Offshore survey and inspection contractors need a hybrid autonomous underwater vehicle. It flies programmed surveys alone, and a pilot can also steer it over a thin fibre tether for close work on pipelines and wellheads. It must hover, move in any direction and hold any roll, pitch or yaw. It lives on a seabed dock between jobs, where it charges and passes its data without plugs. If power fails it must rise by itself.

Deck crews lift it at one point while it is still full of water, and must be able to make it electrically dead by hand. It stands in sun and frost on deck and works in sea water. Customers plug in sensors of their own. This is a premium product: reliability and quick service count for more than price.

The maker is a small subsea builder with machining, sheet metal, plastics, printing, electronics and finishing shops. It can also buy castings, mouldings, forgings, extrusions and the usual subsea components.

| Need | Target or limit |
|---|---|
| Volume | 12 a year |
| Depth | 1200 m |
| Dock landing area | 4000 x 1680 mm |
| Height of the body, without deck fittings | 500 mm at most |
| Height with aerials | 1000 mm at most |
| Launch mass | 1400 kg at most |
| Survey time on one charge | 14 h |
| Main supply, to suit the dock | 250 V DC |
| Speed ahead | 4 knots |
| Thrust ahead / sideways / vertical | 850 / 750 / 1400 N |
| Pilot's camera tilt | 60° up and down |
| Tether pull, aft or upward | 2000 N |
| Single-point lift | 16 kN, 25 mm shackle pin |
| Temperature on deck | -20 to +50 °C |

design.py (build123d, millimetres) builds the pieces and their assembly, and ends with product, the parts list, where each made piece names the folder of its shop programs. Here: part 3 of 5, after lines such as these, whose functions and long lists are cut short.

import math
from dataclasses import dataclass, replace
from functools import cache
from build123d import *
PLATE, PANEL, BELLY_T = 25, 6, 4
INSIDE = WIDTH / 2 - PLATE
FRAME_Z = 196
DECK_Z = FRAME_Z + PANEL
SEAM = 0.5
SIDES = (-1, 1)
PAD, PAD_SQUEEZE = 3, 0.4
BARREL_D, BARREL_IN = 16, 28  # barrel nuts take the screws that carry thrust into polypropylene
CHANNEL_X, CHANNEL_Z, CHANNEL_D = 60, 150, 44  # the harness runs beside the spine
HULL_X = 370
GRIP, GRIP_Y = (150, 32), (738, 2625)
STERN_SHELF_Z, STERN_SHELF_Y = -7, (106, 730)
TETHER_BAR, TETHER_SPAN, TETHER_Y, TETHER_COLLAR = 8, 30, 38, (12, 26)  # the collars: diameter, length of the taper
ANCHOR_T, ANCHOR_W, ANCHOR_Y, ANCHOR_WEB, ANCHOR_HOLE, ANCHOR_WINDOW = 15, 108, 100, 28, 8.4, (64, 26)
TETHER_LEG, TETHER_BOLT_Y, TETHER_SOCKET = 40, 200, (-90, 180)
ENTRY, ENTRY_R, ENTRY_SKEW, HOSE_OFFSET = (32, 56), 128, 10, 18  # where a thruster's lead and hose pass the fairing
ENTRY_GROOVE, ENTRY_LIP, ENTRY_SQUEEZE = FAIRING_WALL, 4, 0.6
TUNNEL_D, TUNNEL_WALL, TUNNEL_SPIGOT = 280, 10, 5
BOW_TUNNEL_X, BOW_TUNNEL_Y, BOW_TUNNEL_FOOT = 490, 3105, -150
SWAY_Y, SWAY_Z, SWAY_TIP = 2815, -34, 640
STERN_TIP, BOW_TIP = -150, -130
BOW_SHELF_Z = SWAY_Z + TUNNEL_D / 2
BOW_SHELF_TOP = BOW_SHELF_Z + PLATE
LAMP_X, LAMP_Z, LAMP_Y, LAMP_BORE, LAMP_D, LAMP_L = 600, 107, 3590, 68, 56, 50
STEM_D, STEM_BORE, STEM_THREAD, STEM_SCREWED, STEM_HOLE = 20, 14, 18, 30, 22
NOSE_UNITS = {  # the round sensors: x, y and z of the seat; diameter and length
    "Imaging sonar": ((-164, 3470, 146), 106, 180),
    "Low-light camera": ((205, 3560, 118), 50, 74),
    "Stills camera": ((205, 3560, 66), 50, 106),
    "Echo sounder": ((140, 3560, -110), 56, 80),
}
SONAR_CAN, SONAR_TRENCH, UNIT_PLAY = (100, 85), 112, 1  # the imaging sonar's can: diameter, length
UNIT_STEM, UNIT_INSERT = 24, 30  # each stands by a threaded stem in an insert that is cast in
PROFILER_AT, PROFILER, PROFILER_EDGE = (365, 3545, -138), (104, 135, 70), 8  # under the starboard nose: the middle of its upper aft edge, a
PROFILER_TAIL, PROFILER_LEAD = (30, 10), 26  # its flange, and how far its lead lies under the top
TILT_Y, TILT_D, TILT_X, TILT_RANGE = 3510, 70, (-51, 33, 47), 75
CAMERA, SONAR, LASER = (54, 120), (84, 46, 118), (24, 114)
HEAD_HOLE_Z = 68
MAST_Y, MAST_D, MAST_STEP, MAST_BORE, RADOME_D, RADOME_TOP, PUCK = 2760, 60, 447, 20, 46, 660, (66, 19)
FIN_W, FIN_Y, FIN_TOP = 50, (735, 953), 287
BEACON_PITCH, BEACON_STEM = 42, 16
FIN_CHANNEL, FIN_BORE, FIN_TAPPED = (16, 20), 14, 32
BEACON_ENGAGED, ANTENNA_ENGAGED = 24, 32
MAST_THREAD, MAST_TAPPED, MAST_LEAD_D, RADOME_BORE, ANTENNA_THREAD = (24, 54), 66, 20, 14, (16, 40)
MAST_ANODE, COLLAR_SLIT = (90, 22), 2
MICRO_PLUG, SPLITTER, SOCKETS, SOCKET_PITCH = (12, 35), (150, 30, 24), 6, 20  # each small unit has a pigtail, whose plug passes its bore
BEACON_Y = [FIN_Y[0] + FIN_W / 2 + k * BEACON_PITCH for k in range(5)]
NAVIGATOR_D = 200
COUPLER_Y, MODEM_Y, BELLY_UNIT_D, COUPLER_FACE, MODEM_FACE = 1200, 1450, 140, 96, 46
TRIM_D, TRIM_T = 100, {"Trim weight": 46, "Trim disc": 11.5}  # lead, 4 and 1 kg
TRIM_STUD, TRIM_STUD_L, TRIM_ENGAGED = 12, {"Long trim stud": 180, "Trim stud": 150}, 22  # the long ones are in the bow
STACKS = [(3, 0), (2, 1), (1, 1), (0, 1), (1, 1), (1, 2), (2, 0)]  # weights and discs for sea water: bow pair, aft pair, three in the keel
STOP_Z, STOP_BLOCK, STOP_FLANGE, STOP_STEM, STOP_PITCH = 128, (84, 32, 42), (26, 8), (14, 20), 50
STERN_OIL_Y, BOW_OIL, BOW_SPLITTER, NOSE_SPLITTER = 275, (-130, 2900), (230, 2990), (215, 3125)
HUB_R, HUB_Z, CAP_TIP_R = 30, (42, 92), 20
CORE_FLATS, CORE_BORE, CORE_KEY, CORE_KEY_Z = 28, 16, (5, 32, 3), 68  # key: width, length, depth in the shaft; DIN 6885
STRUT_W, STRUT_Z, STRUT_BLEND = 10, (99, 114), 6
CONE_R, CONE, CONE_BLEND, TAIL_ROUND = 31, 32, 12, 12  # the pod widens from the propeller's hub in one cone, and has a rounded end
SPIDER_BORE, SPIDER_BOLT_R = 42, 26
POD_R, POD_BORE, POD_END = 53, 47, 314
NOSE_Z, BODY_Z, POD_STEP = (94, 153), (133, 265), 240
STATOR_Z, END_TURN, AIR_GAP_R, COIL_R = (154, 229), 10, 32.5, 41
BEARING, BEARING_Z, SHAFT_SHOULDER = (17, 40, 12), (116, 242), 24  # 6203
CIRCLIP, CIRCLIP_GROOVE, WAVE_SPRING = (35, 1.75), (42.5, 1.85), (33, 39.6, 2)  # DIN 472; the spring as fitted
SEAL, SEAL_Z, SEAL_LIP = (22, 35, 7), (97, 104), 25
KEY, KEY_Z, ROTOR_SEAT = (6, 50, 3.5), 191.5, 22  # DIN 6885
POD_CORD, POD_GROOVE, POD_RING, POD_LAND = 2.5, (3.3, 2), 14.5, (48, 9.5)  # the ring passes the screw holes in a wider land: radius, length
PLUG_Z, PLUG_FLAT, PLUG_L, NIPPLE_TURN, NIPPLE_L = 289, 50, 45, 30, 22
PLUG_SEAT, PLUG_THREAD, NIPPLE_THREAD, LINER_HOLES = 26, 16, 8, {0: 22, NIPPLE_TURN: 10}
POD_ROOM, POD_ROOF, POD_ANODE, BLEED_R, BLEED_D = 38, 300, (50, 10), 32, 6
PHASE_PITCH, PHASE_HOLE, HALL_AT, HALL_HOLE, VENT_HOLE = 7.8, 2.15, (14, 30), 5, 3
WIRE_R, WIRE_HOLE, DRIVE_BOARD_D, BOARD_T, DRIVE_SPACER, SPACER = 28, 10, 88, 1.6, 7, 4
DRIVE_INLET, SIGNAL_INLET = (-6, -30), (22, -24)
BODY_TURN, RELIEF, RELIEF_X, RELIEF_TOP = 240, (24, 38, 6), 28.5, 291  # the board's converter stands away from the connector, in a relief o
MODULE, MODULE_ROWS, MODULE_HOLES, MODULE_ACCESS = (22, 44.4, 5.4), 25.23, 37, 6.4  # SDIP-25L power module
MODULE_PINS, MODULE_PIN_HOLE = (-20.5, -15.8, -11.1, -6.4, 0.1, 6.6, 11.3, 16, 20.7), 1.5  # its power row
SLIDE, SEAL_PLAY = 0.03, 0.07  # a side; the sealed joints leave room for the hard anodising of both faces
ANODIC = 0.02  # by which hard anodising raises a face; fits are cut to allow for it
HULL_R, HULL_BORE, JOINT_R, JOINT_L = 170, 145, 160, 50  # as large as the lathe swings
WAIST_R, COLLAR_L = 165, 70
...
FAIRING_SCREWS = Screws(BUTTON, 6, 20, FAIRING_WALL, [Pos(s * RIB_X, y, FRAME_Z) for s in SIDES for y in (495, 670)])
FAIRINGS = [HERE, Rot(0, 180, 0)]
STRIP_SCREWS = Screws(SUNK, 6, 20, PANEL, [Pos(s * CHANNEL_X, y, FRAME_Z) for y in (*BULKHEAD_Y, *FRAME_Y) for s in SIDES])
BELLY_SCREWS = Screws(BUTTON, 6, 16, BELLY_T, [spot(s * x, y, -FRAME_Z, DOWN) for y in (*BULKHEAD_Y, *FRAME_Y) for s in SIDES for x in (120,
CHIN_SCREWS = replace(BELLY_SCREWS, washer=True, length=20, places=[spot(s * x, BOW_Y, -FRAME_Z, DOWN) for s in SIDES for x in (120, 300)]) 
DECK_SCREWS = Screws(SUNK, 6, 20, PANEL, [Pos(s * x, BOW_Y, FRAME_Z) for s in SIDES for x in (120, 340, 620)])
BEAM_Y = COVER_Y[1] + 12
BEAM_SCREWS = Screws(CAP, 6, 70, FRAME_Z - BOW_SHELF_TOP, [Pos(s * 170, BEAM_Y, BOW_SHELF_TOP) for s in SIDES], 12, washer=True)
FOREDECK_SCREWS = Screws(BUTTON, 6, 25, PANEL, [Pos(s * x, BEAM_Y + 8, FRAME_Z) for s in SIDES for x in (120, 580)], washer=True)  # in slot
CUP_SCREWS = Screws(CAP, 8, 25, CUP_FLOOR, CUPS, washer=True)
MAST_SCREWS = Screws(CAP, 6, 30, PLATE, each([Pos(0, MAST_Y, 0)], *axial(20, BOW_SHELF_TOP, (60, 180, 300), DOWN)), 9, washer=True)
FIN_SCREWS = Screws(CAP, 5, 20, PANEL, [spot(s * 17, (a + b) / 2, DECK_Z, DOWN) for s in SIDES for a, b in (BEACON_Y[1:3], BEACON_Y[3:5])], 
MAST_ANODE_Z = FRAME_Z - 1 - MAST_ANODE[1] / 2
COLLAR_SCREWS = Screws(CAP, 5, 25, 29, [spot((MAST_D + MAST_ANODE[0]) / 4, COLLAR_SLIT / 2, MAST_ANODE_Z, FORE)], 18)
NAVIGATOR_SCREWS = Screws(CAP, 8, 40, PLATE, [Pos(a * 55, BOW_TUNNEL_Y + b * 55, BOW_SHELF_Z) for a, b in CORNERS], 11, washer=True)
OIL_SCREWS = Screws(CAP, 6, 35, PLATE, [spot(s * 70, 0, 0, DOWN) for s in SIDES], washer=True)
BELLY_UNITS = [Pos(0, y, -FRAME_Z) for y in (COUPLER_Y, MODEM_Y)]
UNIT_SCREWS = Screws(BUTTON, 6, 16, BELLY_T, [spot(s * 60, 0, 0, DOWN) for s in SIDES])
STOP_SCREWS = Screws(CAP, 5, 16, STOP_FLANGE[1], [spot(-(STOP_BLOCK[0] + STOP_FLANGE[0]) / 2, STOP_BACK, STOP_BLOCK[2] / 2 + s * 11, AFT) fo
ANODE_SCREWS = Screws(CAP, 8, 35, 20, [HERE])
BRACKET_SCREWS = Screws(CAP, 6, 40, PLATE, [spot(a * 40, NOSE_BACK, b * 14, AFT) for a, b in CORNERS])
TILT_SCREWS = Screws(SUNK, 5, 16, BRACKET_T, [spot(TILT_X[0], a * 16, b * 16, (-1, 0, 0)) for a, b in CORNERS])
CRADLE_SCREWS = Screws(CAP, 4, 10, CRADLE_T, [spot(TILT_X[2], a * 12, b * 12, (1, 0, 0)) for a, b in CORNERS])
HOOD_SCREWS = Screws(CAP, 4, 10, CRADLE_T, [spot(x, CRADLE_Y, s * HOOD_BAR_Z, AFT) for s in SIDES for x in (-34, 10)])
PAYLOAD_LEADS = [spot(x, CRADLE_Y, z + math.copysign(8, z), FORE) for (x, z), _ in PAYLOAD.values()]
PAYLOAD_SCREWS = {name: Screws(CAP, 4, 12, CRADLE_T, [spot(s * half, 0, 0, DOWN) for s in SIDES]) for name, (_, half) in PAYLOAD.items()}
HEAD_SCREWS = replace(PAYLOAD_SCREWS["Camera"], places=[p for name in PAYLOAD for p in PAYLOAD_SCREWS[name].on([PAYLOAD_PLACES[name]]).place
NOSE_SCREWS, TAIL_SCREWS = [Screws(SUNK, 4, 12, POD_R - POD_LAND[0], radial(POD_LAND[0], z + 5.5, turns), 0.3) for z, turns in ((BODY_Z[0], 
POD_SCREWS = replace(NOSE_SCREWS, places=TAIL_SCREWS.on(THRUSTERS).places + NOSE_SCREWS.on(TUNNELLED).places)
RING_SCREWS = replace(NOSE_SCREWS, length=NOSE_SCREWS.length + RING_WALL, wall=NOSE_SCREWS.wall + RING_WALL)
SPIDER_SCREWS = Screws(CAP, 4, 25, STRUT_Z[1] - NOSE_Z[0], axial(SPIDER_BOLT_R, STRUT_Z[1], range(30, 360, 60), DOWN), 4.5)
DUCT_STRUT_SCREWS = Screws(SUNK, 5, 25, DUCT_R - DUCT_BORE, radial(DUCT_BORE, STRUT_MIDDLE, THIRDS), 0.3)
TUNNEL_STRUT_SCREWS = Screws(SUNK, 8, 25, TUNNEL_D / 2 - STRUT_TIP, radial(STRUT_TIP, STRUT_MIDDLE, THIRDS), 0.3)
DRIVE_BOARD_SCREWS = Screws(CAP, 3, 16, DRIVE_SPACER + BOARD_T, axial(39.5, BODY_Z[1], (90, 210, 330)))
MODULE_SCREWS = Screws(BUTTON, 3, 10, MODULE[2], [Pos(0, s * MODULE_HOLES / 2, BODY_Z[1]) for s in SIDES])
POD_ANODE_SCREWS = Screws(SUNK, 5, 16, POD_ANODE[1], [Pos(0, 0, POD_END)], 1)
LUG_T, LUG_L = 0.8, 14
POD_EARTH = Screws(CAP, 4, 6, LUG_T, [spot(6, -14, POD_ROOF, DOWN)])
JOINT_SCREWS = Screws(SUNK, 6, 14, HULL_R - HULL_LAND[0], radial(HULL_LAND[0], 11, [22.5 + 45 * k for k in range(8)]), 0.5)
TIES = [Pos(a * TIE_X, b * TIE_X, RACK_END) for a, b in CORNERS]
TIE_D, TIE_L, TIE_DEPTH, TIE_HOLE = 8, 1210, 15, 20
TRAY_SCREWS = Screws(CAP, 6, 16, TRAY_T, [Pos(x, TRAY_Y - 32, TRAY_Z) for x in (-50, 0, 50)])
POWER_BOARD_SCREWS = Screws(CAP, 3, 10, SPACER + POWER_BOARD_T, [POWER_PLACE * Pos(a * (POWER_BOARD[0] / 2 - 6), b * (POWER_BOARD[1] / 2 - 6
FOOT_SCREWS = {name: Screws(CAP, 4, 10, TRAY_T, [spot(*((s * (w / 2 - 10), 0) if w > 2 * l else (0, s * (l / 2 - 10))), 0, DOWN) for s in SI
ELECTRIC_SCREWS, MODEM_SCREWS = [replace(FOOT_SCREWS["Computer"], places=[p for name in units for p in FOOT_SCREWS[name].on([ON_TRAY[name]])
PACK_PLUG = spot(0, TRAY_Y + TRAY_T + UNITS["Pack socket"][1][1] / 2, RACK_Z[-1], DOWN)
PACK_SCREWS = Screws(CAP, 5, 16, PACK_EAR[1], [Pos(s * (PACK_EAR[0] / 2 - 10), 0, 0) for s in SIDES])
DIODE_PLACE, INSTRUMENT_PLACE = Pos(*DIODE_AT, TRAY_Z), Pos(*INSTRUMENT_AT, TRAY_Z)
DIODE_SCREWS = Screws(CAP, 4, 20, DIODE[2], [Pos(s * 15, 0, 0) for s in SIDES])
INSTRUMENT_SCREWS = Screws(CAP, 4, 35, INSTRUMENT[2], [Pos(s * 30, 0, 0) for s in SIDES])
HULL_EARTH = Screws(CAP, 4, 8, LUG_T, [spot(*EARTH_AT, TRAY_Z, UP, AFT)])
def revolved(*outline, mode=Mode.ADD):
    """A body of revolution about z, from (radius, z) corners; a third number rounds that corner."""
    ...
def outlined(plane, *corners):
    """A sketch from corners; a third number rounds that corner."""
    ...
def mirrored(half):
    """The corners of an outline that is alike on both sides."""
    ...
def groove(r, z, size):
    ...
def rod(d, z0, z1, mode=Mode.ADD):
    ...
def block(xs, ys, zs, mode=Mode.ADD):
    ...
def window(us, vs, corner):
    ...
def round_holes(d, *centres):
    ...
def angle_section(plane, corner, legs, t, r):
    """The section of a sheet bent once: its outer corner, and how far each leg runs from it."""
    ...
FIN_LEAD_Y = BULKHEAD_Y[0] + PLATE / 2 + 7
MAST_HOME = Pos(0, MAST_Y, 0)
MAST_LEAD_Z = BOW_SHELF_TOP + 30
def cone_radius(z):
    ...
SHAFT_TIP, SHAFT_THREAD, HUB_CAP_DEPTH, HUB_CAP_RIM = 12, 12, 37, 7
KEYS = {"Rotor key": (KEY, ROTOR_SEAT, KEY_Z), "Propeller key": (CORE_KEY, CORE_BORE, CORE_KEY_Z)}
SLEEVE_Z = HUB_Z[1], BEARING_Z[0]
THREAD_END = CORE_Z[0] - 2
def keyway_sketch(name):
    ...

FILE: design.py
def make_rotor_shaft():
    """The nut clamps hub core, seal sleeve and front bearing against its shoulder. That bearing takes the thrust both ways, and the rear one floats"""
    nut, land, seat, core, shoulder = SHAFT_THREAD / 2, CORE_BORE / 2 - 0.015, BEARING[0] / 2 + 0.005, ROTOR_SEAT / 2 - 0.015, SHAFT_SHOULDER / 2
    (front, rear), step, end, under = BEARING_Z, THREAD_END + 4, BEARING_Z[1] + BEARING[2], BEARING[0] / 2 - SLIDE
    with BuildPart() as shaft:
        revolved((0, SHAFT_TIP), (nut - 1.2, SHAFT_TIP), (nut, SHAFT_TIP + 1.2), (nut, THREAD_END), (nut - 1.3, THREAD_END), (nut - 1.3, step),
                 (land - 0.6, step), (land, step + 2), (land, SLEEVE_Z[0]), (under, SLEEVE_Z[0] + 1.5), (under, front - 1), (seat, front), (seat, front + BEARING[2]),
                 (shoulder, front + BEARING[2]), (shoulder, STATOR_Z[0]), (core, STATOR_Z[0]), (core, rear - 0.3), (core - 0.3, rear),
                 (seat, rear), (seat, end - 0.5), (seat - 0.5, end), (0, end))
        for name, ((width, *_), *_) in KEYS.items():
            extrude(keyway_sketch(name), width, mode=Mode.SUBTRACT)
    return shaft.part


def pod_spigot(z):
    """The outside of a male joint that starts at z: the screws' land, then the O-ring's."""
    (land, length), seal = POD_LAND, POD_BORE - SEAL_PLAY
    return [(land - SEAL_PLAY, z), (land - SEAL_PLAY, z + length - 0.5), (seal, z + length + 0.5), *groove(POD_BORE, z + POD_RING, POD_GROOVE)]


def pod_mouth(z, r=POD_BORE):
    """A female joint that starts at z, from the O-ring's bore out to the pod's outside."""
    land, length = POD_LAND
    return [(r, z + length + 2.5), (land, z + length), (land, z + 0.5), (land + 0.5, z), (POD_R - 0.3, z), (POD_R, z + 0.3)]


def make_pod_nose():
    """Holds two shaft seals, put in from inside against its lip, and the front bearing between a shoulder and a circlip."""
    (z0, z1), spigot, boss, seat, seal = NOSE_Z, POD_BORE - SEAL_PLAY, SPIDER_BORE / 2 - SLIDE - 2 * ANODIC, BEARING[1] / 2, SEAL[1] / 2
    clip, room, floor, lip, knee = BEARING_Z[0] + BEARING[2], COIL_R + 1, STATOR_Z[0] - END_TURN - 2, SEAL_LIP / 2, z0 + (POD_R - CONE_R) / tan(CONE)
    with BuildPart() as nose:
        revolved((lip, z0), (boss - 1, z0), (boss, z0 + 1), (boss, STRUT_Z[1]), (cone_radius(STRUT_Z[1]), STRUT_Z[1]), (POD_R, knee, CONE_BLEND), (POD_R, BODY_Z[0]),
                 *pod_spigot(BODY_Z[0]), (spigot, z1 - 1.5), (spigot - 0.6, z1), (room, z1), (room, floor), (seat + 8, floor), (seat + 8, clip + 6), (seat + 1, clip + 6),
                 (seat, clip + 5), (seat, clip + CIRCLIP_GROOVE[1]), (CIRCLIP_GROOVE[0] / 2, clip + CIRCLIP_GROOVE[1]), (CIRCLIP_GROOVE[0] / 2, clip), (seat, clip),
                 (seat, BEARING_Z[0]), (seal + 0.5, BEARING_Z[0]), (seal, BEARING_Z[0] - 1.5), (seal, SEAL_Z[0]), (lip, SEAL_Z[0]))
        NOSE_SCREWS.tap()
        SPIDER_SCREWS.tap()
    return nose.part


SPRING_Z, STATOR_SEAT = BEARING_Z[1] + BEARING[2], POD_BORE + ANODIC
BODY_HOLES = [(-WIRE_R, 0, WIRE_HOLE), (*HALL_AT, HALL_HOLE), (MODULE_ROWS / 2 + 3, 0, VENT_HOLE)]


def make_pod_body():
    """Holds the stator and the rear bearing. The power module lies on its end wall, which leads the heat to the sea."""
    (z0, z1), spigot, seat, wall, floor = BODY_Z, POD_BORE - SEAL_PLAY, BEARING[1] / 2, BEARING_Z[1] - 1, SPRING_Z + WAVE_SPRING[2]
    with BuildPart() as body:
        revolved(*pod_mouth(z0, STATOR_SEAT), (POD_R, POD_STEP), *pod_spigot(POD_STEP), (spigot, z1 - 1.5), (spigot - 0.6, z1), (0, z1), (0, floor),
                 (seat, floor), (seat, wall + 1), (seat + 1, wall), (COIL_R + 2, wall), (COIL_R + 2, STATOR_Z[1]), (STATOR_SEAT, STATOR_Z[1]))
        NOSE_SCREWS.clear(under=0.5)
        for pattern in (TAIL_SCREWS, DRIVE_BOARD_SCREWS, MODULE_SCREWS):
            pattern.tap()
        for x, y, d in BODY_HOLES:
            bore([Pos(x, y, z1)], d, z1 - wall)
    return body.part


GROMMET_PLACE = radial(TUNNEL_D / 2, PLUG_Z, [0])[0]
PLUG_PLACE, NIPPLE_PLACE = radial(PLUG_FLAT, PLUG_Z, [0])[0], radial(POD_R, PLUG_Z, [NIPPLE_TURN])[0]
BLEED_PLACE, RELIEF_PLACE = Pos(-BLEED_R, 0, POD_END), Rot(0, 0, BODY_TURN) * Pos(RELIEF_X, 0, RELIEF_TOP)
POD_SHOULDER = PLUG_Z - PLUG_THREAD / 2 - 3


def make_pod_cap():
    """The pod is filled upright, through its nipple, until oil comes out at the bleed plug."""
    with BuildPart() as cap:
        revolved(*pod_mouth(POD_STEP), (POD_R, POD_END, TAIL_ROUND), (0, POD_END), (0, POD_ROOF), (POD_ROOM, POD_ROOF), (POD_ROOM, POD_SHOULDER), (POD_BORE, POD_SHOULDER))
        with BuildSketch(Plane(RELIEF_PLACE)):
            RectangleRounded(*RELIEF)
        extrude(amount=POD_SHOULDER - RELIEF_TOP, mode=Mode.SUBTRACT)
        TAIL_SCREWS.clear(under=0.5)
        bore([PLUG_PLACE], PLUG_SEAT, 4, 4)
        bore([PLUG_PLACE], PLUG_THREAD, PLUG_FLAT - POD_ROOM + 2)
        bore([NIPPLE_PLACE], NIPPLE_THREAD, POD_R - POD_ROOM + 2)
        bore([BLEED_PLACE], BLEED_D, POD_END - POD_ROOF)
        for pattern in (POD_ANODE_SCREWS, POD_EARTH):
            pattern.tap()
    return cap.part


def make_drive_board():
    with BuildPart() as board:
        rod(DRIVE_BOARD_D, 0, BOARD_T)
        bore(DRIVE_BOARD_SCREWS.places, 3.2, BOARD_T, BOARD_T, Pos(0, 0, BODY_Z[1]))
        bore([Pos(-WIRE_R, k * PHASE_PITCH, BOARD_T) for k in (-1, 0, 1)], PHASE_HOLE, BOARD_T)
        bore([Pos(-MODULE_ROWS / 2, y, BOARD_T) for y in MODULE_PINS], MODULE_PIN_HOLE, BOARD_T)
        bore(MODULE_SCREWS.places, MODULE_ACCESS, BOARD_T, BOARD_T, Pos(0, 0, BODY_Z[1]))
    return board.part


# ---------------------------------------------------------------- pressure hull
def hull_spigot(z):
    """The outside of a male joint that starts at z: the screws' land, then two O-ring grooves."""
    (land, length), r = HULL_LAND, JOINT_R - SEAL_PLAY
    return [(land - 0.1, z), (land - 0.1, z + length - 0.5), (r, z + length + 1.5), *[p for at in HULL_RING_Z for p in groove(JOINT_R, z + at, HULL_GROOVE)], (r, z + JOINT_L - 3), (r - 1, z + JOINT_L)]


def hull_mouth():
    """A female joint, from its floor out to the hull's outside. The spigot's end bears the sea's thrust, and the thin lip stands free."""
    land, length = HULL_LAND
    return [(JOINT_R, JOINT_L), (JOINT_R, length + 6), (land, length), (land, SEAM + 1), (land + 1, SEAM), (HULL_R - 0.5, SEAM), (HULL_R, SEAM + 0.5)]


def make_hull_section():
    """Only the collar keeps the tube's skin; the waist, where the cradles grip, is turned."""
    with BuildPart() as section:
        revolved((HULL_BORE, JOINT_L), *hull_mouth(), (HULL_R, COLLAR_L - 5), (WAIST_R, COLLAR_L), (WAIST_R, SECTION_L), *hull_spigot(SECTION_L), (HULL_BORE, SECTION_L + JOINT_L))
        JOINT_SCREWS.clear(under=0.5)
        JOINT_SCREWS.on([Pos(0, 0, SECTION_L)]).tap()
    return section.part


PORT_PLACES = [spot(x, y, 0, DOWN) for x, y in (*PORTS, VENT)]
HOIST_PLACES = [radial(HULL_R, z, [90])[0] for z in (FLANGE_T / 2, HULL_L - BLIND_T / 2)]  # for the eye bolts that lift a hull out
CAP_UNIT_SCREWS = DIODE_SCREWS.on([DIODE_PLACE]), INSTRUMENT_SCREWS.on([INSTRUMENT_PLACE]), HULL_EARTH


def make_connector_cap():
    with BuildPart() as cap:
        revolved((0, 0), (HULL_R - 1, 0), (HULL_R, 1), (HULL_R, FLANGE_T), *hull_spigot(FLANGE_T), (0, TRAY_Z))
        bore(PORT_PLACES, *PORT_THREAD)
        bore(PORT_PLACES, PORT_BORE, TRAY_Z)
        bore(HOIST_PLACES[:1], *HOIST_THREAD)
        for pattern in (JOINT_SCREWS.on(JOINTS[:1]), CAP_SCREWS, TRAY_SCREWS, *CAP_UNIT_SCREWS):
            pattern.tap()
    return cap.part


def make_blind_cap():
    home, end = JOINTS[-1], JOINT_L + BLIND_T
    with BuildPart() as cap:
        revolved((0, JOINT_L), *hull_mouth(), (HULL_R, end - 1), (HULL_R - 1, end), (0, end))
        JOINT_SCREWS.clear(under=0.5)
        BLIND_SCREWS.tap(home)
        ANODE_SCREWS.on([Pos(0, 0, end)]).tap()
        bore(HOIST_PLACES[1:], *HOIST_THREAD, 0, home)
        bore(TIES, TIE_D, TIE_HOLE, TIE_HOLE, home)
    return cap.part


def make_rack_disc():
    """A sponge strip on its rim takes up the scatter of the tube's bore."""
    with BuildPart() as disc:
        with BuildSketch():
            Circle(RACK_R)
            round_holes(110, (0, 0))
            round_holes(CLEARANCE[TIE_D], *[(a * TIE_X, b * TIE_X) for a, b in CORNERS])
            window((-40, 40), (CELLS[0] / 2 + 2, CELLS[0] / 2 + 26), 10)
        extrude(amount=RACK_T)
        PACK_SCREWS.on([PACK_PLUG]).tap(Pos(0, 0, RACK_Z[-1]), RACK_T)
    return disc.part


TRAY_SECTION = Plane((0, 0, 0), FORE, (1, 0, 0))


def tray_plan():
    """The tray's deck, as x and z: as wide as its foot at the bend, then so wide that the hull's bore catches it in a knock."""
    return [(TRAY_FOOT[0] / 2, TRAY_Z), (TRAY_FOOT[0] / 2, TRAY_Z + 25), (TRAY_W / 2, TRAY_Z + 45), (TRAY_W / 2, TRAY_Z + TRAY_L, 8)]


def make_electronics_tray():
    with BuildPart() as tray:
        extrude(angle_section(TRAY_SECTION, (TRAY_Y + TRAY_T, TRAY_Z), (-TRAY_FOOT[1], TRAY_L), TRAY_T, TRAY_R), TRAY_W / 2, both=True)
        extrude(outlined(Plane.XZ, *mirrored(tray_plan())), HULL_R, both=True, mode=Mode.INTERSECT)
        for pattern in (TRAY_SCREWS, ELECTRIC_SCREWS, MODEM_SCREWS):
            pattern.clear()
        POWER_BOARD_SCREWS.tap()
    return tray.part


def make_power_board():
    with BuildPart() as board:
        Box(*POWER_BOARD, POWER_BOARD_T, align=ABOVE)
        bore(POWER_BOARD_SCREWS.places, 3.2, POWER_BOARD_T, SPACER + POWER_BOARD_T, POWER_PLACE)
    return board.part


# ---------------------------------------------------------------- bought parts
def hexagon(across, z0, z1, mode=Mode.ADD):
    with BuildSketch(Plane.XY.offset(z0)) as sketch:
        RegularPolygon(across / 2, 6, major_radius=False)
    extrude(sketch.sketch, z1 - z0, mode=mode)


@cache
def make_screw(head, d, length):
    r = d / 2
    shank = [(0, -length), (r - 0.1 * d, -length), (r, 0.1 * d - length)]
    with BuildPart() as screw:
        if head == CAP:
            revolved(*shank, (r, 0), (HEAD[d] / 2, 0), (HEAD[d] / 2, 0.9 * d), (HEAD[d] / 2 - 0.1 * d, d), (0, d))
            hexagon(SOCKET[d], 0.45 * d, d, Mode.SUBTRACT)
        elif head == SHOULDER:
            across, height, socket, threaded = SHOULDERED[d]
            tip = -length - threaded
            revolved((0, tip), (r - 0.1 * d, tip), (r, tip + 0.1 * d), (r, -length), (r + 1, -length), (r + 1, 0), (across / 2, 0), (across / 2, height - 0.8), (across / 2 - 0.8, height), (0, height))
            hexagon(socket, 0.4 * height, height, Mode.SUBTRACT)
        elif head == SUNK:
            revolved(*shank, (r, r - 1.12 * d), (1.12 * d, 0), (0, 0))
            hexagon(SOCKET[d] * 0.8, -0.44 * d, 0, Mode.SUBTRACT)
        else:
            revolved(*shank, (r, 0), (0.875 * d, 0), (0.875 * d, 0.1 * d), (0.7 * d, 0.35 * d), (0.42 * d, 0.55 * d), (0, 0.55 * d))
            hexagon(SOCKET[d] * 0.8, 0.2 * d, 0.55 * d, Mode.SUBTRACT)
    return screw.part


def make_set_screw(d, length):
    with BuildPart() as screw:
        revolved((0, -length), (0.38 * d, -length), (d / 2, 0.12 * d - length), (d / 2, 0), (0, 0))
        hexagon(d / 2, -0.4 * length, 0, Mode.SUBTRACT)
    return screw.part


def make_lock_nut(d):
    across, flats, height = NUT[d]
    with BuildPart() as nut:
        hexagon(across, 0, flats)
        rod(0.9 * across, flats, height)
        rod(d, 0, height, Mode.SUBTRACT)
    return nut.part


def make_barrel_nut():
    """The slot in its end shows how its thread lies."""
    half = PLATE / 2 - SEAM
    with BuildPart() as nut:
        rod(BARREL_D - 0.1, -half, half)
        bore([spot(BARREL_D / 2, 0, 0, (1, 0, 0))], RIB_SCREWS.d, BARREL_D)
        block((-BARREL_D, BARREL_D), (-0.8, 0.8), (half - 2, half), Mode.SUBTRACT)
    return nut.part


def make_tether_eye():
    """A forged U-bolt; its legs swell into collars, which bear the bending of a pull from above or the side."""
    r, bend, (collar, taper) = TETHER_BAR / 2, TETHER_SPAN / 2, TETHER_COLLAR
    straight = ANCHOR_Y - TETHER_Y - r - bend
    with BuildPart() as leg:
        revolved((0, -straight), (r, -straight), (r, -taper, 40), (collar / 2, -2), (collar / 2, 0), (r, 0), (r, TETHER_LEG - 1), (r - 1, TETHER_LEG), (0, TETHER_LEG))
    with BuildPart() as eye:
        with BuildSketch(Plane.XY.offset(-straight)):
            with Locations((bend, 0)):
                Circle(r)
        revolve(axis=Axis((0, 0, -straight), FORE), revolution_arc=180)
        with Locations(*TETHER_LEGS):
            add(leg.part)
    return eye.part


def make_ring(inner, outer, z0, z1):
    with BuildPart() as ring:
        rod(outer, z0, z1)
        if inner:
            rod(inner, z0, z1, Mode.SUBTRACT)
    return ring.part


def make_washer(size):
    return make_ring(*size[:2], 0, size[2])


def make_grommet():
    r = LINER_HOLES[0] / 2 + 0.1
    with BuildPart() as grommet:
        revolved((5, -TUNNEL_WALL), (r, -TUNNEL_WALL), (r, 0), (r + 2, 0), (r + 2, 2), (5, 4))
    return grommet.part


def make_entry_grommet():
    """Is squeezed in the seam of the fairing, and grips a stern thruster's lead and oil hose."""
    with BuildPart() as grommet:
        Box(ENTRY_GROOVE, *[size + ENTRY_SQUEEZE for size in reversed(ENTRY)], rotation=(0, -ENTRY_SKEW, 0))
        with Locations(*[Rot(0, -ENTRY_SKEW, 0) * Pos(s * (ENTRY_GROOVE + ENTRY_LIP) / 2, 0, 0) for s in SIDES]):
            Box(ENTRY_LIP, *[size + 2 * ENTRY_LIP for size in reversed(ENTRY)])
        for y, d in ((0, 10), (HOSE_OFFSET, 6)):
            bore([spot(ENTRY[0] / 2, y, 0, (1, 0, 0))], d, ENTRY[0])
    return grommet.part


def make_rack_pad():
    with BuildPart() as pad:
        rod(2 * (RACK_R + RACK_PAD), 0, RACK_T)
        rod(2 * RACK_R, 0, RACK_T, Mode.SUBTRACT)
        block((-LIMBER / 2, LIMBER / 2), (-HULL_R, 0), (0, RACK_T), Mode.SUBTRACT)
    return pad.part


def make_leak_probe():
    with BuildPart() as probe:
        Box(*LEAK_PROBE, align=ABOVE)
    return probe.part


def make_o_ring(inner, cord):
    with BuildPart() as ring:
        Torus((inner + cord) / 2, cord / 2)
    return ring.part


def make_stator():
    (z0, z1), r, coil = STATOR_Z, POD_BORE - 0.02, COIL_R
    with BuildPart() as stator:
        revolved((AIR_GAP_R, z0 - END_TURN), (coil, z0 - END_TURN, 4), (coil, z0), (r, z0), (r, z1), (coil, z1), (coil, z1 + END_TURN, 4), (AIR_GAP_R, z1 + END_TURN))
    return stator.part


def make_magnet_rotor():
    with BuildPart() as rotor:
        rod(2 * AIR_GAP_R - 1.4, *STATOR_Z)
        rod(ROTOR_SEAT, *STATOR_Z, Mode.SUBTRACT)
        block((0, ROTOR_SEAT / 2 + 2.8), (-KEY[0] / 2, KEY[0] / 2), STATOR_Z, Mode.SUBTRACT)
    return rotor.part


def make_key(name):
    with BuildPart() as key:
        extrude(keyway_sketch(name), KEYS[name][0][0])
    return key.part


def make_circlip():
    with BuildPart() as clip:
        add(make_ring(CIRCLIP[0], CIRCLIP_GROOVE[0], 0, CIRCLIP[1]))
        block((0, BEARING[1]), (-4, 4), (0, CIRCLIP[1]), Mode.SUBTRACT)
    return clip.part


def make_power_module():
    (width, length, height), pin = MODULE, 0.6
    with BuildPart() as module:
        Box(*MODULE, align=ABOVE)
        for s in SIDES:
            row = [s * (MODULE_ROWS + k * pin) / 2 for k in SIDES]
            block((s * width / 2, row[1]), (1 - length / 2, length / 2 - 1), (height / 2, height / 2 + pin))
            block(row, (1 - length / 2, length / 2 - 1), (height / 2, DRIVE_SPACER))
        MODULE_SCREWS.clear(Pos(0, 0, BODY_Z[1]))
    return module.part


def make_pod_anode():
    with BuildPart() as anode:
        revolved((0, POD_END), (POD_ANODE[0] / 2, POD_END), (POD_ANODE[0] / 2, POD_END + POD_ANODE[1], 4), (0, POD_END + POD_ANODE[1]))
        POD_ANODE_SCREWS.clear()
    return anode.part


def make_mast_anode():
    """A slit collar, which grips a bare band of the mast."""
    outer, zs = MAST_ANODE[0], [MAST_ANODE_Z + s * MAST_ANODE[1] / 2 for s in SIDES]
    with BuildPart() as anode:
        add(make_ring(MAST_D + 0.1, outer, *zs))
        block((0, outer), [s * COLLAR_SLIT / 2 for s in SIDES], zs, Mode.SUBTRACT)
        COLLAR_SCREWS.clear()
        COLLAR_SCREWS.tap()
    return anode.part


def make_earth_lug():
    with BuildPart() as lug:
        rod(8, 0, LUG_T)
        block((0, LUG_L), (-2, 2), (0, LUG_T))
        block((LUG_L / 2, LUG_L), (-2, 2), (0, 4))
        rod(4.3, 0, LUG_T, Mode.SUBTRACT)
    return lug.part


CRADLE_ARC, CLAMP_ARC = (180, 360), (26, 154)


def make_pad(start, end):
    """A rubber strip in a cradle or clamp, between two angles about the hull."""
    with BuildPart() as pad:
        with BuildSketch(Plane.XY):
            with Locations((BED_R - PAD / 2, 0)):
                Rectangle(PAD, PLATE)
        revolve(axis=Axis((0, 0, 0), AFT), revolution_arc=end - start)
    return pad.part


def micro_plugs(places):
    with Locations(*places):
        Cylinder(MICRO_PLUG[0] / 2, MICRO_PLUG[1], align=ABOVE)


SPLITTER_SOCKETS = [spot((k - (SOCKETS - 1) / 2) * SOCKET_PITCH, SPLITTER[1] / 2, SPLITTER[2] / 2, FORE) for k in range(SOCKETS)]


def make_splitter():
    with BuildPart() as splitter:
        Box(*SPLITTER, align=ABOVE)
        micro_plugs(SPLITTER_SOCKETS)
        SPLITTER_SCREWS.clear()
    return splitter.part


def make_tether_socket():
    """The tether's plug goes into its aft end."""
    with BuildPart() as socket:
        Box(48, 20, SOCKET_SCREWS.wall, align=ABOVE)
        Box(22, 60, 24, align=ABOVE)
        SOCKET_SCREWS.clear()
    return socket.part


def make_cap_unit(size, screws):
    with BuildPart() as unit:
        Box(*size, align=ABOVE)
        fillet(unit.edges().filter_by(Axis.Z), 3)
        screws.clear()
    return unit.part


PACK_PINS = [Pos(s * 20, 0, PACK_PLUG_L) for s in SIDES]


def make_pack_plug():
    """Meets its socket on the tray as the hull closes, led by two pins."""
    width, height, _ = UNITS["Pack socket"][1]
    with BuildPart() as plug:
        Box(PACK_EAR[0], height, PACK_EAR[1], align=ABOVE)
        Box(width, height, PACK_PLUG_L, align=ABOVE)
        with Locations(*PACK_PINS):
            Cylinder(PACK_PIN[0] / 2, PACK_PIN[1], align=ABOVE)
        PACK_SCREWS.clear()
    return plug.part


def make_pack_socket():
    with BuildPart() as socket:
        add(make_unit("Pack socket"))
        bore(each([PACK_PLUG], *PACK_PINS), PACK_PIN[0] + 0.4, PACK_PIN[1] + 1, PACK_PIN[1] + 1, ON_TRAY["Pack socket"])
    return socket.part


def make_fitting(stem, depth, across, d, length):
    """A connector, valve or nipple that screws in with a sealed stem."""
    with BuildPart() as fitting:
        revolved((0, -depth), (stem / 2, -depth), (stem / 2, 0), (d / 2, 0), (d / 2, 0.7 * length), (d / 3, length), (0, length))
        hexagon(across, 0, 0.2 * length)
    return fitting.part


def make_beacon(d, height, crown):
    r = d / 2
    with BuildPart() as beacon:
        revolved((0, -BEACON_ENGAGED), (BEACON_STEM / 2, -BEACON_ENGAGED), (BEACON_STEM / 2, 0), (r, 0), (r, height - crown - 3), (r - 1, height - crown - 3), (r - 1, height - crown - 2),
                 (r, height - crown - 2), (r, height, crown), (0, height))
    return beacon.part


def make_antenna():
    with BuildPart() as antenna:
        revolved((0, -ANTENNA_ENGAGED), (ANTENNA_THREAD[0] / 2, -ANTENNA_ENGAGED), (ANTENNA_THREAD[0] / 2, 0), (PUCK[0] / 2 - 4, 0), (PUCK[0] / 2, 6), (PUCK[0] / 2, PUCK[1], 5), (0, PUCK[1]))
    return antenna.part


def make_lamp():
    r = LAMP_D / 2
    with BuildPart() as lamp:
        revolved((STEM_D / 2, 0), (r, 0), (r, LAMP_L, 2), (r - 5, LAMP_L), (r - 5, LAMP_L - 2), (0, LAMP_L - 2), (0, STEM_THREAD + 4), (STEM_D / 2, STEM_THREAD + 4))
    return lamp.part


def make_lamp_window():
    with BuildPart() as glass:
        revolved((0, LAMP_L - 2), (LAMP_D / 2 - 5, LAMP_L - 2), (LAMP_D / 2 - 5, LAMP_L + 2, 3), (0, LAMP_L + 2))
    return glass.part


def make_tilt_case():
    with BuildPart() as case:
        with BuildSketch(Plane.YZ.offset(TILT_X[0])):
            Circle(TILT_D / 2)
        extrude(amount=TILT_X[1] - TILT_X[0])
        bore([spot(TILT_X[1], 0, 0, (1, 0, 0))], 20.1, 20)
        TILT_SCREWS.tap()
    return case.part


TILT_SOCKETS, TILT_PLUG_R = [spot(sum(TILT_X[1:]) / 2, 0, 0, (0, cos(a), sin(a))) for a in (100, -90, 65)], 50  # camera, sonar, laser


def make_tilt_output():
    with BuildPart() as output:
        with BuildSketch(Plane.YZ.offset(TILT_X[2])):
            Circle(25)
        extrude(amount=TILT_X[1] + 0.1 - TILT_X[2])
        with BuildSketch(Plane.YZ.offset(TILT_X[2])):
            Circle(10)
        extrude(amount=TILT_X[1] - 19.9 - TILT_X[2])
        with Locations(*TILT_SOCKETS):
            Cylinder(MICRO_PLUG[0] / 2, TILT_PLUG_R, align=ABOVE)
        CRADLE_SCREWS.tap()
    return output.part


def make_optic(name, d, length):
    r = d / 2
    with BuildPart() as optic:
        revolved((0, 0), (r, 0), (r, length, 2), (0.75 * r, length), (0.75 * r, length - 4), (0, length - 4))
        PAYLOAD_SCREWS[name].tap()
    return optic.part


def make_sonar():
    with BuildPart() as sonar:
        Box(*SONAR, align=ABOVE)
        fillet(sonar.edges().group_by(Axis.Z)[-1].filter_by(Axis.Y), 25)
        PAYLOAD_SCREWS["Sonar"].tap()
    return sonar.part


def unit_stem():
    """How a round nose sensor's outline begins."""
    return (0, -UNIT_STEM), (STEM_D / 2, -UNIT_STEM), (STEM_D / 2, 0)


def make_nose_unit(name):
    """Two holes in its bezel take a pin spanner."""
    _, d, length = NOSE_UNITS[name]
    r = d / 2
    with BuildPart() as unit:
        revolved(*unit_stem(), (r, 0), (r, length, 2), (0.65 * r, length), (0.65 * r, length - 3), (0, length - 3))
        bore(axial(0.8 * r, length, (0, 180)), 3, 4)
    return unit.part


def make_sonar_can():
    with BuildPart() as can:
        revolved(*unit_stem(), (SONAR_CAN[0] / 2, 0, 4), (SONAR_CAN[0] / 2, SONAR_CAN[1]), (0, SONAR_CAN[1]))
    return can.part


def make_sonar_boot():
    """The transducer sweeps round inside it, in oil."""
    _, d, length = NOSE_UNITS["Imaging sonar"]
    with BuildPart() as boot:
        revolved((0, SONAR_CAN[1]), (d / 2, SONAR_CAN[1], 3), (d / 2, length, 15), (0, length))
    return boot.part

def make_profiler():
    """Looks down from under the starboard nose."""
    (width, length, height), (tail, flange) = PROFILER, PROFILER_TAIL
    with BuildPart() as profiler:
        block((-width / 2, width / 2), (0, length), (-height, 0))
        fillet(profiler.faces().sort_by(Axis.Z)[0].edges() + profiler.edges().filter_by(Axis.Z).group_by(Axis.Y)[-1], PROFILER_EDGE)
        block((-width / 2, width / 2), (-tail, 0), (-flange, 0))
        PROFILER_SCREWS.clear()
    return profiler.part


NAVIGATOR_PLACE = Pos(0, BOW_TUNNEL_Y, BOW_SHELF_Z)


def make_navigator():
    """Inertial unit with its four-beam Doppler log below, and its connector on top."""
    r, foot = NAVIGATOR_D / 2, -FRAME_Z - BOW_SHELF_Z
    with BuildPart() as navigator:
        revolved((0, foot), (35, foot), (r, foot + 22), (r, foot + 80), (r - 12, foot + 80), (r - 12, -25), (r - 5, -25), (r - 5, 0), (14, 0), (14, 62), (0, 62))
        NAVIGATOR_SCREWS.tap(NAVIGATOR_PLACE)
    return navigator.part


OIL_L, OIL_R, OIL_Z = 280, 30, 33


def make_compensator():
    with BuildPart() as compensator:
        block((-85, 85), (-15, 15), (0, 20))
        with Locations((0, 0, OIL_Z)):
            Cylinder(OIL_R, OIL_L, rotation=(0, 90, 0))
        OIL_SCREWS.tap()
    return compensator.part


def make_belly_unit(face, height):
    """The charging coupler or the optical modem; its face looks down through the belly."""
    r = BELLY_UNIT_D / 2
    with BuildPart() as unit:
        revolved((0, -BELLY_T), (face / 2, -BELLY_T), (face / 2, 0), (r, 0), (r, height, 8), (0, height))
        UNIT_SCREWS.tap()
    return unit.part


def make_trim(name):
    return make_ring(WASHER[TRIM_STUD][0], TRIM_D, 0, TRIM_T[name])


def trim_places():
    """Where the weights, the discs and the washers on top of them lie."""
    places = {name: [] for name in (*TRIM_T, "top")}
    for station, counts in zip(TRIM_STACKS, STACKS):
        height = 0
        for name, count in zip(TRIM_T, counts):
            places[name] += [station * Pos(0, 0, height + k * TRIM_T[name]) for k in range(count)]
            height += count * TRIM_T[name]
        places["top"].append(station * Pos(0, 0, height))
    return places


def make_stop_socket():
    half, back, height = STOP_BLOCK[0] / 2, STOP_BLOCK[1] / 2, STOP_BLOCK[2]
    with BuildPart() as socket:
        block((-half, half), (-back, STOP_BACK), (0, height))
        block((-half - STOP_FLANGE[0], -half), (STOP_BACK - STOP_FLANGE[1], STOP_BACK), (0, height))
        bore(each(STOP_PLUGS, Pos(0, 0, height)), *STOP_STEM)
        STOP_SCREWS.clear()
    return socket.part


def make_stop_plug():
    r, foot, top = STOP_STEM[0] / 2, STOP_BLOCK[2], FRAME_Z - STOP_Z
    with BuildPart() as plug:
        revolved((0, foot - STOP_STEM[1]), (r, foot - STOP_STEM[1]), (r, foot), (11, foot), (8, top - 8), (13, top - 6), (13, top, 3), (0, top))
    return plug.part


def make_battery():
    side, length = CELLS
    with BuildPart() as battery:
        Box(side, side, length, align=ABOVE)
        fillet(battery.edges().filter_by(Axis.Z), 6)
        block((-45, 45), (side / 2, side / 2 + 22), (60, length - 60))
        bore([Pos(a * TIE_X, b * TIE_X, length) for a, b in CORNERS], CLEARANCE[TIE_D], length)
    return battery.part


def make_unit(name):
    width, height, length = TRAY_UNITS[name][1]
    with BuildPart() as unit:
        Box(width, length, height, align=ABOVE)
        fillet(unit.edges().filter_by(Axis.Z), 4)
        FOOT_SCREWS[name].tap()
    return unit.part


OVER = Rot(180, 0, 0)
SHELF_NUTS = each(TETHER_BOLTS.places + SADDLE_BOLTS.places, OVER)
ARM_NUTS = each(ARM_BOLTS.places, OVER)
PROPELLER_NUTS = each(THRUSTERS, Pos(0, 0, HUB_Z[0]) * OVER)
TRIM = trim_places()


# Every screw pattern in the vehicle's frame
SCREWS = {
    "Side screw": SIDE_SCREWS, "Disc screw": DISC_SCREWS.on(BOSSES), "Boss screw": BOSS_SCREWS.on(BOSSES), "Spine screw": SPINE_SCREWS, "Eye bolt": EYE_BOLTS,
    "Cap screw": CAP_SCREWS.on(HULLS), "Rib screw": RIB_SCREWS, "Shelf screw": SHELF_SCREWS, "Bumper screw": BUMPER_SCREWS, "Sway screw": SWAY_SCREWS,
    "Tether bolt": TETHER_BOLTS, "Saddle bolt": SADDLE_BOLTS, "Duct screw": DUCT_SCREWS.on(STERN_PAIR), "Fairing screw": FAIRING_SCREWS.on(FAIRINGS),
    "Strip screw": STRIP_SCREWS, "Belly screw": BELLY_SCREWS, "Deck screw": DECK_SCREWS, "Beam screw": BEAM_SCREWS, "Foredeck screw": FOREDECK_SCREWS,
    "Cup screw": CUP_SCREWS, "Mast screw": MAST_SCREWS, "Fin screw": FIN_SCREWS, "Navigator screw": NAVIGATOR_SCREWS, "Compensator screw": OIL_SCREWS.on(OIL_PLACES),
    "Belly unit screw": UNIT_SCREWS.on(BELLY_UNITS), "Stop screw": STOP_SCREWS.on([STOP]),
    "Anode screw": ANODE_SCREWS.on(ANODES), "Bracket screw": BRACKET_SCREWS, "Actuator screw": TILT_SCREWS.on([TILT]),
    "Cradle screw": CRADLE_SCREWS.on([TILT]), "Payload screw": HEAD_SCREWS.on([TILT]), "Pod screw": POD_SCREWS, "Spider screw": SPIDER_SCREWS.on(THRUSTERS),
    "Duct strut screw": DUCT_STRUT_SCREWS.on(STERN_PAIR), "Tunnel strut screw": TUNNEL_STRUT_SCREWS.on(TUNNELLED), "Drive board screw": DRIVE_BOARD_SCREWS.on(POD_BODIES),
    "Joint screw": JOINT_SCREWS.on(each(HULLS, *JOINTS)), "Tray screw": TRAY_SCREWS.on(HULLS), "Power board screw": POWER_BOARD_SCREWS.on(HULLS), "Unit screw": ELECTRIC_SCREWS.on(HULLS),
    "Quarter screw": QUARTER_SCREWS, "Slide screw": SLIDE_SCREWS, "Float screw": FLOAT_SCREWS, "Chin screw": CHIN_SCREWS, "Link screw": LINK_SCREWS.on(LINKS),
    "Clamp screw": CLAMP_SCREWS.on(CLAMPS), "Crown screw": CROWN_SCREWS.on(CLAMPS), "Blind cap screw": BLIND_SCREWS.on(HULLS),
    "Socket screw": SOCKET_SCREWS.on([TETHER_PLACE]), "Splitter screw": SPLITTER_SCREWS.on(SPLITTERS), "Module screw": MODULE_SCREWS.on(POD_BODIES),
    "Pod anode screw": POD_ANODE_SCREWS.on(THRUSTERS), "Pod earth screw": POD_EARTH.on(THRUSTERS), "Pack screw": PACK_SCREWS.on(each(HULLS, PACK_PLUG)),
    "Collar screw": COLLAR_SCREWS.on([MAST_HOME]), "Ring screw": RING_SCREWS.on(STERN_PAIR), "Arm bolt": ARM_BOLTS, "Nose screw": FOAM_SCREWS,
    "Profiler screw": PROFILER_SCREWS.on([PROFILER_PLACE]), "Hood screw": HOOD_SCREWS.on([TILT]), "Modem screw": MODEM_SCREWS.on(HULLS[:1]),
    **{name: pattern.on(HULLS) for name, pattern in zip(("Diode screw", "Instrument screw", "Hull earth screw"), CAP_UNIT_SCREWS)},
}
WASHED = {d: {(name, n): p for name, s in SCREWS.items() if s.washer and s.shank == d for n, p in enumerate(s.floors)} for d in (5, 6, 8, 10)}


# ---------------------------------------------------------------- harness
def lead(d, *corners, finish="black rubber", body="frame", frame=HERE):
    """A cable through corners, each rounded to more than three diameters."""
    points = [(LIFT * frame * Pos(c)).position for c in corners]
    ways = [(b - a).normalized() for a, b in zip(points, points[1:])]
    through = [(points[0], ways[0])]
    for corner, before, after in zip(points[1:], ways, ways[1:]):
        reach = max(3.4 * d * tan(before.get_angle(after) / 2), d)
        through += [(corner - before * reach, before), (corner + after * reach, after)]
    through.append((points[-1], ways[-1]))
    return {"d": d, "finish": finish, "through": [[body, [round(v, 2) for v in p], [round(v, 4) for v in w]] for p, w in through]}


def point(frame, x=0, y=0, z=0):
    return tuple((frame * Pos(x, y, z)).position)


def from_stern_port(k, run):
    """Out of a connector of the port hull, and aft."""
    return [point(HULLS[0] * PORT_PLACES[k], z=CONNECTOR_L + more) for more in (0, run)]


def from_bow_port(k, z=160):
    """Out of a connector of the starboard hull, up through the bow shelf and under the deck beam."""
    x, y, low = point(HULLS[1] * PORT_PLACES[k], z=CONNECTOR_L)
    return [(x, y, low), (x, y + 42, low), (x, y + 42, z), (x, BEAM_Y + 47, z)]


def to_plug(thruster, r):
    return [point(thruster, x, 0, PLUG_Z) for x in (r, PLUG_FLAT + PLUG_L)]


def from_nipple(thruster, r):
    return [point(thruster, x * cos(NIPPLE_TURN), x * sin(NIPPLE_TURN), PLUG_Z) for x in (POD_R + NIPPLE_L, r)]


def from_socket(splitter, k, run):
    """Out of the plug in a splitter's k-th socket."""
    return [point(splitter * SPLITTER_SOCKETS[k], z=MICRO_PLUG[1] + more) for more in (0, run)]


def to_splitter(splitter, run):
    return [point(splitter, 0, -SPLITTER[1] / 2 - more, SPLITTER[2] / 2) for more in (run, 0)]


def to_sensor(name, y):
    """Forward from y, through bow bulkhead and foam, into a nose sensor's stem."""
    x, seat, z = NOSE_UNITS[name][0]
    return [(x, y, z), (x, seat - UNIT_STEM, z)]


def wet_harness():
    oil_z, bow_oil_z, (aft, fore, nose) = STERN_SHELF_Z + OIL_Z, BOW_SHELF_TOP + OIL_Z, SPLITTERS
    oil_y, oil_x, heave_z = STERN_OIL_Y + OIL_R, BOW_OIL[0] + OIL_L / 2, STERN_TIP + PLUG_Z
    cables = [
        lead(12, *from_stern_port(0, 85), (-225, 650, 140), (-68, 718, CHANNEL_Z), (-68, 2629.5, CHANNEL_Z), *from_bow_port(0, CHANNEL_Z)[2::-1], finish="orange rubber"),
        lead(10, *from_stern_port(1, 170), (-262, 360, 45), (300, 360, 45), *to_plug(STERN_PAIR[1], 175)),
        lead(8, *from_stern_port(2, 65), (-235, 660, -65), (-68, 715, -65), (-68, 830, -65), *to_splitter(aft, 70)),
        lead(10, *from_stern_port(3, 70), (-240, 655, -95), (-68, 715, -95), (-68, 1100, -95), (0, COUPLER_Y, -95), (0, COUPLER_Y, 55 - FRAME_Z)),
        lead(10, *from_stern_port(4, 90), (-260, 630, 80), (-160, 680, 120), (-110, 738, heave_z), *to_plug(STERN_HEAVE, 183)),
        lead(4, *from_stern_port(5, 100), (-260, 400, 30), (-230, 345, 30), (-152, 345, 30), (-152, 232, 12), *[point(TETHER_PLACE, 0, y, 12) for y in (52, 30)], finish="red rubber"),
        lead(10, *from_stern_port(6, 120), *to_plug(STERN_PAIR[0], 185)),
        lead(8, *from_stern_port(7, 100), (-240, 630, -112), (-66, 705, -112), (-66, 1310, -112), (0, 1350, -112), (0, MODEM_Y - BELLY_UNIT_D / 2, -112)),
        lead(6, *from_stern_port(8, 50), (-400, 690, 65), (-230, 706, 65), (300, 706, 65), (HULL_X, GRIP_Y[0], 85), point(STOP)),
        lead(4, *from_socket(aft, 0, 32), (-52, 920, 142), (-52, 726, 142), (-151, 690, 100), (-151, 420, 80), (-110, 345, oil_z), (-110, oil_y, oil_z)),
        lead(10, *from_bow_port(1), (250, 2825, 178), *to_plug(BOW_PAIR[0], 280)),
        lead(8, *from_bow_port(2), (120, 2960, 152), (120, BOW_TUNNEL_Y, 152), (14, BOW_TUNNEL_Y, 152)),
        lead(8, *from_bow_port(3), (170, 2990, 170), (NOSE_SPLITTER[0], 3040, 170), *to_splitter(nose, 30)),
        lead(6, *from_socket(nose, 0, 40), (30, 3215, 143), (30, 3215, HEAD_HOLE_Z), (30, 3288, HEAD_HOLE_Z), (22, 3322, 34), (15, 3385, 34), (15, 3430, 0), (15, TILT_Y - TILT_D / 2, 0)),
        lead(4, *from_socket(nose, 1, 40), (185, 3215, 40), *to_sensor("Echo sounder", 3215)),
        lead(4, *from_socket(nose, 2, 30), *to_sensor("Low-light camera", 3230)),
        lead(4, *from_socket(nose, 3, 40), *to_sensor("Stills camera", 3215)),
        lead(4, *from_socket(nose, 4, 45), (245, 3220, -30), (PROFILER_AT[0], 3220, -70), point(NOSE_LEADS[-1], z=3220 - PROFILER_AT[1]), point(NOSE_LEADS[-1])),
        lead(4, *from_socket(nose, 5, 20), (265, 3225, 176), (-120, 3225, 176), *to_sensor("Imaging sonar", 3225)),
        lead(10, *from_bow_port(4), *to_plug(SWAY, 160 - SWAY_Z)),
        lead(4, *from_bow_port(5, MAST_LEAD_Z), (340, MAST_Y, MAST_LEAD_Z), (0, MAST_Y, MAST_LEAD_Z), (0, MAST_Y, RADOME_TOP - ANTENNA_ENGAGED)),
        lead(10, *from_bow_port(6), *to_plug(BOW_PAIR[1], 230)),
        lead(8, *from_bow_port(7), (330, 2900, 170), (330, 3050, 150), *to_splitter(fore, 45)),
        lead(4, *from_socket(fore, SOCKETS - 1, 25), (60, BOW_OIL[1], 148), (oil_x, BOW_OIL[1], 148)),
    ]
    for k, y in enumerate(reversed(BEACON_Y), 1):
        down, channel = max(y, FIN_LEAD_Y), DECK_Z + FIN_CHANNEL[1] / 2
        aside = [(0, down, channel), (0, y, channel)] if down > y else []
        cables.append(lead(3, *from_socket(aft, k, 18), (0, down, 175), *aside, (0, y, FIN_TOP - BEACON_ENGAGED)))
    for k, (a, b) in enumerate(reversed(CORNERS)):
        x = a * (INSIDE - 10)
        cables.append(lead(5, *from_socket(fore, k, 95), (x, 2845, 148), (x, 3205, 148), (x, 3205, b * LAMP_Z), (a * LAMP_X, 3228, b * LAMP_Z), (a * LAMP_X, LAMP_Y + STEM_THREAD + 4, b * LAMP_Z)))
    hoses = [
        *[[*from_nipple(t, 90), point(t, 108, HOSE_OFFSET, PLUG_Z), point(t, 170, HOSE_OFFSET, PLUG_Z), (s * 335, 345, 62), (s * 60, 345, 62), (s * 60, 335, oil_z), (s * 60, oil_y, oil_z)] for s, t in zip(SIDES, STERN_PAIR)],
        [*from_nipple(STERN_HEAVE, 180), (-151, 690, 150), (-151, 420, 100), (0, 370, oil_z), (0, oil_y, oil_z)],
        [*from_nipple(BOW_PAIR[0], 190), (-330, BOW_OIL[1], bow_oil_z), (oil_x - OIL_L, BOW_OIL[1], bow_oil_z)],
        [*from_nipple(BOW_PAIR[1], 200), (480, 2870, 180), (100, BOW_OIL[1] - 10, bow_oil_z), (oil_x, BOW_OIL[1] - 10, bow_oil_z)],
        [*from_nipple(SWAY, 212), (100, BOW_OIL[1] + 10, bow_oil_z), (oil_x, BOW_OIL[1] + 10, bow_oil_z)],
    ]
    head = [lead(3, *[point(socket, z=TILT_PLUG_R + more) for more in (0, 15)], (p.position.X, 36, 1.15 * p.position.Z), tuple(p.position), body="camera head", frame=TILT) for socket, p in zip(TILT_SOCKETS, PAYLOAD_LEADS)]
    return cables + [lead(6, *hose, finish="clear") for hose in hoses] + head


OUTLET_HEIGHT, HALF_PITCH = 15, 3.81  # of the 250 V plugs: where a lead leaves sideways, and half the poles' distance


def pod_wiring(body):
    """The connector's tails loop round the cap, so that they can be plugged in with the cap held aside."""
    board, cap, (x, y) = BODY_Z[1] + DRIVE_SPACER, Rot(0, 0, -BODY_TURN), DRIVE_INLET
    top, pins = board + BOARD_T, cap * Pos(POD_ROOM, 0, PLUG_Z)
    loop, lug = top + OUTLET_HEIGHT, cap * POD_EARTH.places[0] * Pos(LUG_L, 0, 2)
    return [
        lead(7, (-WIRE_R, 0, STATOR_Z[1] + END_TURN), (-WIRE_R, 0, board), finish="blue plastic", frame=body),
        lead(4, (*HALL_AT, STATOR_Z[1] + END_TURN), (*HALL_AT, board), finish="grey plastic", frame=body),
        *[lead(2.5, point(pins, 0, -s * 1.5), (s - 9, 16 + s * 1.5, loop), (14 + s, 18 + s * 1.5, loop), (20 + s * 1.5, -s, loop), (x + s * HALF_PITCH, -10 - s, loop), (x + s * HALF_PITCH, y, loop), finish=f"{colour} plastic", frame=body)
          for s, colour in zip(SIDES, ("red", "black"))],
        lead(2.5, point(pins, z=4), (-10, 17, loop + 4), (-20, -2, loop + 4), (0, -14, loop + 4), (*SIGNAL_INLET, loop + 4), (*SIGNAL_INLET, top), finish="grey plastic", frame=body),
        lead(2.5, point(pins, 0, -4, 2), point(lug, 10), point(lug), finish="green plastic", frame=body),
    ]


# Terminals of the power board, as x and z in the hull; the outlets by the port that they feed
POWER_IN, POWER_RETURN, POWER_STANDBY, POWER_AUX = (-56, 212), (-32, 212), (-8, 212), (56, 212)
*OUTLETS, PAYLOAD_OUT, CHARGE_IN = [(24 * k - 60, 144) for k in range(6)]
POWER_OUT, CHARGE_OUT = dict(zip((0, 1, 4, 6), OUTLETS)), (68, 187)
